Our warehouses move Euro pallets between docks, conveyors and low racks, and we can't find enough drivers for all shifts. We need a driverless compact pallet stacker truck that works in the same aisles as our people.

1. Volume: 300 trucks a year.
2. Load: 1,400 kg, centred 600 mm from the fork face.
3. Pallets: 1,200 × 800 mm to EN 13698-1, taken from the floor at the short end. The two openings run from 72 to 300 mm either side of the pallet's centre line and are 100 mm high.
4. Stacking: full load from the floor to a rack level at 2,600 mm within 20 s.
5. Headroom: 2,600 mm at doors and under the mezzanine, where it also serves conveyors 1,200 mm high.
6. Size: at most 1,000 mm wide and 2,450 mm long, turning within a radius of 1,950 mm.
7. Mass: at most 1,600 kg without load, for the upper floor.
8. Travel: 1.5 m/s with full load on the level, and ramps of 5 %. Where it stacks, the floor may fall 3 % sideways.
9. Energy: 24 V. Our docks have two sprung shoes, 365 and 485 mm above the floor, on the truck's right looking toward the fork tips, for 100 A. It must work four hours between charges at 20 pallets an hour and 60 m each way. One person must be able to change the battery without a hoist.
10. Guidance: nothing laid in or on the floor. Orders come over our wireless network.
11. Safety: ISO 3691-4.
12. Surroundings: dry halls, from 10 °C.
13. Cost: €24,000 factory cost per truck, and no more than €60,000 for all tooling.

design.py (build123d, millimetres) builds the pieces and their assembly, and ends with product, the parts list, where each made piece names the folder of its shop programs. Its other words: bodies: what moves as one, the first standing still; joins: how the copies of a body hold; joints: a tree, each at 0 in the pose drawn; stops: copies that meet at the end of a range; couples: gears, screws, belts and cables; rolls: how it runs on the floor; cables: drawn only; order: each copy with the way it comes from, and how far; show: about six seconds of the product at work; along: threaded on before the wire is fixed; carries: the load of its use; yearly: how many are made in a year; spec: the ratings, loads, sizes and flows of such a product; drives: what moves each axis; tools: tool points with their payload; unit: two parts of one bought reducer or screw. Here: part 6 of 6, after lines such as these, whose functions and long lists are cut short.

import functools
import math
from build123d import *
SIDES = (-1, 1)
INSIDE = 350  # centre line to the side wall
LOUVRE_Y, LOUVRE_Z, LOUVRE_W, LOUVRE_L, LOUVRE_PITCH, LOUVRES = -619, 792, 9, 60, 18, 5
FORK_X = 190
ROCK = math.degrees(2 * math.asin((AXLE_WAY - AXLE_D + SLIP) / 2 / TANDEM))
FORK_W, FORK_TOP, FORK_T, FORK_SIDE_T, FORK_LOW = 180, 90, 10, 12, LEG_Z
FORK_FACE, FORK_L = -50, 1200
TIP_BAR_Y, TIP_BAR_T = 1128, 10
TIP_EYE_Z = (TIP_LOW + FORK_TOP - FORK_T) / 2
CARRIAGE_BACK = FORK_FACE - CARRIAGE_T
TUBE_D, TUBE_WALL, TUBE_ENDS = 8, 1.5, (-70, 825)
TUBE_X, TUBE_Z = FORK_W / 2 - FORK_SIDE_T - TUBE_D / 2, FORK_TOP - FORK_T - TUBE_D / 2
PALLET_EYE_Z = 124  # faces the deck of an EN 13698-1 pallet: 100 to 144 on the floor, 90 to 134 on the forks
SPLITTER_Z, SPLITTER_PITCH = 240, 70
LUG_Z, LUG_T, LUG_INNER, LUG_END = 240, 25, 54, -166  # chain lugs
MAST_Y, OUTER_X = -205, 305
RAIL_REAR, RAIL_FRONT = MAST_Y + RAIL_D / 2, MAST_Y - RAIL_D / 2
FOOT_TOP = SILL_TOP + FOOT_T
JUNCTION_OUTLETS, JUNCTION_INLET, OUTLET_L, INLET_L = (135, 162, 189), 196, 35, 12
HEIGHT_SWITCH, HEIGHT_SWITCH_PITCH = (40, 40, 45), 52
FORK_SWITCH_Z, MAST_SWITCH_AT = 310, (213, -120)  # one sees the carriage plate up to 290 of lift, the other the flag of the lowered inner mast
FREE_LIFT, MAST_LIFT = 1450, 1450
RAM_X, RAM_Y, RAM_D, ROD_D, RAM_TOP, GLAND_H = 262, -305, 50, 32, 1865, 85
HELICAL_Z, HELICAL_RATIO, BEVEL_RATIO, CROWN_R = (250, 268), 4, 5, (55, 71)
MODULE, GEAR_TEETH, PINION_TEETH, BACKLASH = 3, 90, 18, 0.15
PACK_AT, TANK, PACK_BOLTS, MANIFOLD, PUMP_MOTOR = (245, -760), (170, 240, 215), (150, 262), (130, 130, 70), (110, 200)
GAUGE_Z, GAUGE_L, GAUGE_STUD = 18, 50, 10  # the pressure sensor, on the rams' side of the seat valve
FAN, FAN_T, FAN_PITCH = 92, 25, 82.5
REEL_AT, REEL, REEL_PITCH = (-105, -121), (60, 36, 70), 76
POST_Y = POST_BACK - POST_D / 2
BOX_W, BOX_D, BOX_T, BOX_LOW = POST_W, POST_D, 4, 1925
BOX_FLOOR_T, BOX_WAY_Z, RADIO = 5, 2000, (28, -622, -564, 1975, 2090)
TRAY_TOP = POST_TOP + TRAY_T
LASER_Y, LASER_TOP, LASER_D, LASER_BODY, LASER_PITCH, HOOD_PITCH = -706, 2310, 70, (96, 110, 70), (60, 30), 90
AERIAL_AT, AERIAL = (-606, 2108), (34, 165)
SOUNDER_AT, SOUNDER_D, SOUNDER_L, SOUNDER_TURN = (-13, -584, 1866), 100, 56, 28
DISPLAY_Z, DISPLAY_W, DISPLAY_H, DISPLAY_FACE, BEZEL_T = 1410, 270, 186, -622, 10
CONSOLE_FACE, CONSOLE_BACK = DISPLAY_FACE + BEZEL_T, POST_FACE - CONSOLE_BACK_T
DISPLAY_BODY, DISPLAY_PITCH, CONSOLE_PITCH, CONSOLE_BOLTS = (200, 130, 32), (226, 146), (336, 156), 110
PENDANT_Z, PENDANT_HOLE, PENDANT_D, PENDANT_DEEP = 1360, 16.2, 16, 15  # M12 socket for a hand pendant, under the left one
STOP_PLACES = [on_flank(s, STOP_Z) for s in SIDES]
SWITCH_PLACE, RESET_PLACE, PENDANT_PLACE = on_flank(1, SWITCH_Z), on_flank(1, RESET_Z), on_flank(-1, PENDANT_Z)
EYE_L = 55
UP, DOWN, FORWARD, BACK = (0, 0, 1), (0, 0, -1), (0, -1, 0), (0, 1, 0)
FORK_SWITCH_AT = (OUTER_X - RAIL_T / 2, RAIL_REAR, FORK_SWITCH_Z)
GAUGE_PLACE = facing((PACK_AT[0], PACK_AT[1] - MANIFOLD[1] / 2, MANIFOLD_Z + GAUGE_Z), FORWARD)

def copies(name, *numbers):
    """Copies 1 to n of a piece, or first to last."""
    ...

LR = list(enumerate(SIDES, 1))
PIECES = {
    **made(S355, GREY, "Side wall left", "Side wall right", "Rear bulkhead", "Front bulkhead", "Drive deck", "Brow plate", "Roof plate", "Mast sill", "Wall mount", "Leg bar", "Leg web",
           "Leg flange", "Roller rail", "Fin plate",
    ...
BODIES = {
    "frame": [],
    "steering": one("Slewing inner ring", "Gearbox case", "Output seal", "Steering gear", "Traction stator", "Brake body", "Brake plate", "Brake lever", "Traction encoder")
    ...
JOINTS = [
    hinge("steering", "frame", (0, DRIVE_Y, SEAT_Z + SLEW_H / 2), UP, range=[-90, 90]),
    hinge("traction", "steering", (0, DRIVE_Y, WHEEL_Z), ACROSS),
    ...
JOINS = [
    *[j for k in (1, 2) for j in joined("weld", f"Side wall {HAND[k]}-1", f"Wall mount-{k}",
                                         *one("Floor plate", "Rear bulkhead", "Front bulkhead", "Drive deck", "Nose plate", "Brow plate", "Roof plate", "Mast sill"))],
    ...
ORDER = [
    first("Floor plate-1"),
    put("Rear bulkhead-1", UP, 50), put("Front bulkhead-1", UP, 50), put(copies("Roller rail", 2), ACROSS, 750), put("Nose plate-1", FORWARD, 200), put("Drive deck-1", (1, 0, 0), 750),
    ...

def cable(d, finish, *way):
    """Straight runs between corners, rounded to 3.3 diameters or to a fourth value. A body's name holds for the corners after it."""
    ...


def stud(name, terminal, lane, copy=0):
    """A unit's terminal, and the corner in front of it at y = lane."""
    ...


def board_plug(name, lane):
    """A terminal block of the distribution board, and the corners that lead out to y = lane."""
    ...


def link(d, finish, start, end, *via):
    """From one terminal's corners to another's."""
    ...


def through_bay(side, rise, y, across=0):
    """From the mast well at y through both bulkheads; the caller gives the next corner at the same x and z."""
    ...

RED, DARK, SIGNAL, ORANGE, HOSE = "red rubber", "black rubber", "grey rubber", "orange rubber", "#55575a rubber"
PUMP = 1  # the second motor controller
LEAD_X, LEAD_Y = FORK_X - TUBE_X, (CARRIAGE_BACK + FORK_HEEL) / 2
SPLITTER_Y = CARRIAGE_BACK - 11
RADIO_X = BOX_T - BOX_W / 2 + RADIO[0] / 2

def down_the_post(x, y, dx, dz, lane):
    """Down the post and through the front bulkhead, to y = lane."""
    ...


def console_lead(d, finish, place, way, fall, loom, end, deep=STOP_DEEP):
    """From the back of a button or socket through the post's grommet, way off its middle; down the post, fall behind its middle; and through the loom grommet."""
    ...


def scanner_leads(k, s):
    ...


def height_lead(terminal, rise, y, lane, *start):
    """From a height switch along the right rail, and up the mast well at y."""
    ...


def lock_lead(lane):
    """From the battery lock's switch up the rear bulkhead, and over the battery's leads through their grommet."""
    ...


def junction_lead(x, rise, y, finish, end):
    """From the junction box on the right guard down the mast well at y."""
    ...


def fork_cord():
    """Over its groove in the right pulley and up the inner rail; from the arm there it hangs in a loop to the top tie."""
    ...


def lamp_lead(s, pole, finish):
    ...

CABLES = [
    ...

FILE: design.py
    *[cable(3, DARK, (s * (INSIDE - FAN_T / 2), LOUVRE_Y - 30, LOUVRE_Z + FAN / 2), (s * (INSIDE - FAN_T / 2), LOUVRE_Y - 30, 900), (s * (INSIDE - FAN_T / 2), -775, 1000),
            *board_plug("fans", -775)[::-1]) for s in SIDES],
    *[lamp_lead(s, pole, finish) for s in SIDES for pole, finish in zip(SIDES, (RED, DARK))],

    # CAN
    link(4, SIGNAL, stud("Computer", "CAN", -668), stud("Motor controller", "signal", -668), (-128, -668, 950)),
    link(4, SIGNAL, stud("Motor controller", "signal", -704), stud("Steering controller", "signal", -704)),
    link(4, SIGNAL, stud("Steering controller", "signal", -668), stud("Motor controller", "signal", -668, PUMP), (130, -668, 890)),
    link(4, SIGNAL, stud("Motor controller", "signal", -692, PUMP), stud("Safety controller", "CAN", -692)),

    # safety
    *[console_lead(4, ORANGE, STOP_PLACES[k - 1], (s * 5, 5), 12, (12, s * 6), stud("Safety controller", f"stop {k}", -715 - 8 * k)) for k, s in LR],
    console_lead(4, ORANGE, RESET_PLACE, (7.5, 0), 2, (12, 16), stud("Safety controller", "reset", -708)),
    console_lead(3, ORANGE, Pos(0, 0, 12) * SWITCH_PLACE, (6.5, -4.5), -17, (12, -16), stud("Safety controller", "mode", -704)),
    console_lead(5, ORANGE, PENDANT_PLACE, (-6.5, -3), -2, (-10, -12), stud("Safety controller", "pendant", -688), PENDANT_DEEP),
    *[lead for k, s in LR for lead in scanner_leads(k, s)],
    lock_lead(-728),
    cable(4, ORANGE, *[tuple((GAUGE_PLACE * Pos(0, 0, GAUGE_L + far)).position) for far in (0, 25)], (PACK_AT[0], -900, 740), *stud("Safety controller", "pressure", -900)[::-1]),
    link(5, ORANGE, stud("Safety controller", "torque off 1", -756), stud("Motor controller", "torque off", -756)),
    link(5, ORANGE, stud("Safety controller", "torque off 2", -746), stud("Steering controller", "torque off", -746)),
    link(5, ORANGE, stud("Safety controller", "torque off 3", -730), stud("Motor controller", "torque off", -730, PUMP)),
    link(4, ORANGE, stud("Safety controller", "contactor", -712), stud("Contactor", "coil", -712)),
    link(4, ORANGE, stud("Safety controller", "mirror", -692), stud("Contactor", "mirror", -692), (60, -692, 1010)),
    link(5, ORANGE, stud("Safety controller", "relay", -678), stud("Safety relay", "control", -678)),
    height_lead("forks low", 0, RAM_Y - 7, -752, (FORK_SWITCH_AT[0] + HEIGHT_SWITCH[0] / 2, RAIL_REAR + 24, FORK_SWITCH_Z), (336, RAIL_REAR + 24, FORK_SWITCH_Z),
                (336, -170, FORK_SWITCH_Z), (OUTER_X + 5, -230, FORK_SWITCH_Z)),
    height_lead("mast home", -22, RAM_Y - 15, -720, (MAST_SWITCH_AT[0] + HEIGHT_SWITCH[1] / 2, MAST_SWITCH_AT[1], FOOT_TOP + 24), (OUTER_X + 5, MAST_SWITCH_AT[1], FOOT_TOP + 24)),

    # post
    cable(6, SIGNAL, (0, LASER_Y + LASER_BODY[1] / 2, TRAY_TOP + 30), (0, -605, TRAY_TOP + 30), (RADIO_X, -600, RADIO[4] + 12), (RADIO_X, -600, RADIO[4])),
    cable(4, SIGNAL, (BOX_W / 2 - 10, *AERIAL_AT), (-2, *AERIAL_AT), (-2, AERIAL_AT[0], RADIO[4])),
    cable(7, SIGNAL, (-4, RADIO[2], BOX_WAY_Z), (-4, POST_Y + 26, BOX_WAY_Z), *down_the_post(-4, POST_Y + 26, -8, 12, -675), *stud("Computer", "net", -675)[::-1]),
    cable(4, DARK, (*SOUNDER_AT[:2], BOX_LOW + 9), (*SOUNDER_AT[:2], BOX_LOW + 22), (7, -552, BOX_LOW + 40), (7, -552, BOX_WAY_Z), (7, POST_Y + 22, BOX_WAY_Z),
          *down_the_post(7, POST_Y + 22, 0, -14, -700), *stud("Computer", "sounder", -700)[::-1]),
    cable(7, SIGNAL, (0, CONSOLE_FACE + DISPLAY_BODY[2], DISPLAY_Z), (0, POST_Y - 10, DISPLAY_Z), *down_the_post(0, POST_Y - 10, -8, 0, -695), *stud("Computer", "display", -695)[::-1]),

    # forks
    *[cable(4, DARK, "carriage", (s * FORK_X, TIP_BAR_Y + 8 - EYE_L, TIP_EYE_Z), (s * FORK_X, 1000, TIP_EYE_Z), (s * LEAD_X, TUBE_ENDS[1] + 10, TUBE_Z), (s * LEAD_X, LEAD_Y, TUBE_Z),
            (s * LEAD_X, LEAD_Y, 195), (s * 18, SPLITTER_Y, 195), (s * 18, SPLITTER_Y, SPLITTER_Z - 16)) for s in SIDES],
    cable(4, DARK, "carriage", (0, FORK_FACE - 2 - EYE_L, PALLET_EYE_Z), (0, CARRIAGE_BACK - 43, PALLET_EYE_Z), (0, CARRIAGE_BACK - 43, SPLITTER_Z), (0, CARRIAGE_BACK - 22, SPLITTER_Z)),
    fork_cord(),
    junction_lead(JUNCTION_OUTLETS[1], 24, RAM_Y - 22, ORANGE, stud("Safety controller", "fork tips", -742)),
    junction_lead(JUNCTION_OUTLETS[2], 12, RAM_Y - 14, SIGNAL, stud("Computer", "pallet", -734)),
    cable(1, "steel", (*REEL_AT, FOOT_TOP + REEL[2] + 8), "carriage", (*REEL_AT, LUG_Z - LUG_T / 2 - 2.3)),  # the height encoder's wire
    cable(5, SIGNAL, (REEL_AT[0] - REEL_PITCH / 2 - 7, REEL_AT[1], FOOT_TOP + 2.8), (-OUTER_X - 6, REEL_AT[1], FOOT_TOP + 2.8),
          (-OUTER_X - 6, RAM_Y - 22, FOOT_TOP + 2.8), (-OUTER_X - 6, RAM_Y - 22, 900), through_bay(-1, 12, RAM_Y - 18, -8), through_bay(-1, 12, -725, -8), *stud("Computer", "height", -725)[::-1]),
]

product = {
    "name": "Driverless compact pallet stacker",
    "yearly": 300,
    "pieces": PIECES,
    "bodies": BODIES,
    "joins": JOINS,
    "joints": JOINTS,
    "stops": [
        {"joint": "mast lift", "at": 0, "between": ["Side ram rod-1", "Side ram barrel-1"]},
        {"joint": "mast lift", "at": MAST_LIFT, "between": ["Side ram rod-1", "Side ram gland-1"]},
        {"joint": "fork lift", "at": 0, "between": ["Carriage cheek-1", "Low tie-1"]},
        {"joint": "fork lift", "at": FREE_LIFT, "between": ["Mast roller-6", "Buffer-1"]},
        *[{"joint": f"rocker {k}", "at": s * ROCK, "between": [f"Roller axle-{2 * k}", f"Leg bar-{2 * k}"]} for k in (1, 2) for s in SIDES],
    ],
    "couples": [
        {"follows": "steering pinion", "drive": "steering", "ratio": -GEAR_TEETH / PINION_TEETH, "between": ["Steering pinion-1", "Steering gear-1"]},
        {"follows": "countershaft", "drive": "traction", "ratio": BEVEL_RATIO, "between": ["Gearbox countershaft-1", "Gearbox output-1"], "unit": True},
        {"follows": "traction rotor", "drive": "countershaft", "ratio": -HELICAL_RATIO, "between": ["Gearbox input-1", "Gearbox countershaft-1"], "unit": True},
        {"follows": "centre ram", "drive": "fork lift", "ratio": 0.5, "cable": True},
    ],
    "drives": [
        {"joint": "steering", "by": ["Steering motor-1", "Steering output-1"], "rated": 250, "peak": 450, "speed": 60},
        {"joint": "traction", "by": ["Traction stator-1", "Traction rotor-1"], "rated": 100, "peak": 285, "speed": 840, "brake": True},
        # Both lifts share one pump, so the forks rise first (97 bar) and the mast after them (112 bar); peak is at the relief valve's setting.
        # Their "brake" is the seat valve, and both side rams push the mast
        {"joint": "fork lift", "by": ["Centre ram barrel-1", "Centre ram rod-1"], "rated": 18500, "peak": 21500, "speed": 140, "brake": True},
        {"joint": "mast lift", "by": ["Side ram barrel-1", "Side ram rod-1"], "rated": 18500, "peak": 21000, "speed": 145, "brake": True},
    ],
    "tools": [{"on": "Fork top-1", "at": [0, FORK_FACE + 600, FORK_TOP], "payload_kg": 1400}],
    "rolls": {"along": list(FORWARD), "driven_by": "traction",
              "wheels": [["traction", "Drive tyre-1"], *[[f"load roller {k}", f"Load roller tyre-{k}"] for k in range(1, 5)], *[[f"castor wheel {k}", f"Castor wheel-{k}"] for k in (1, 2)]]},
    "cables": CABLES,
    "order": ORDER,
    "carries": [{"on": copies("Fork top", 2), "newtons": 13750}],
    "show": [
        {"move": {"traction": -300}, "seconds": 1.2},
        {"move": {"fork lift": FREE_LIFT}, "seconds": 1.4},
        {"move": {"mast lift": MAST_LIFT}, "seconds": 1.4},
        {"move": {"mast lift": 0}, "seconds": 0.9},
        {"move": {"fork lift": 220}, "seconds": 0.9},
        {"move": {"traction": 200}, "seconds": 1.2},
        {"move": {"steering": 90}, "seconds": 0.7},
        {"move": {"steering": 0}, "seconds": 0.5},
    ],
    "spec": {"size": [900, 2185, LASER_TOP], "grams": 1300000, "volts": 24},
}
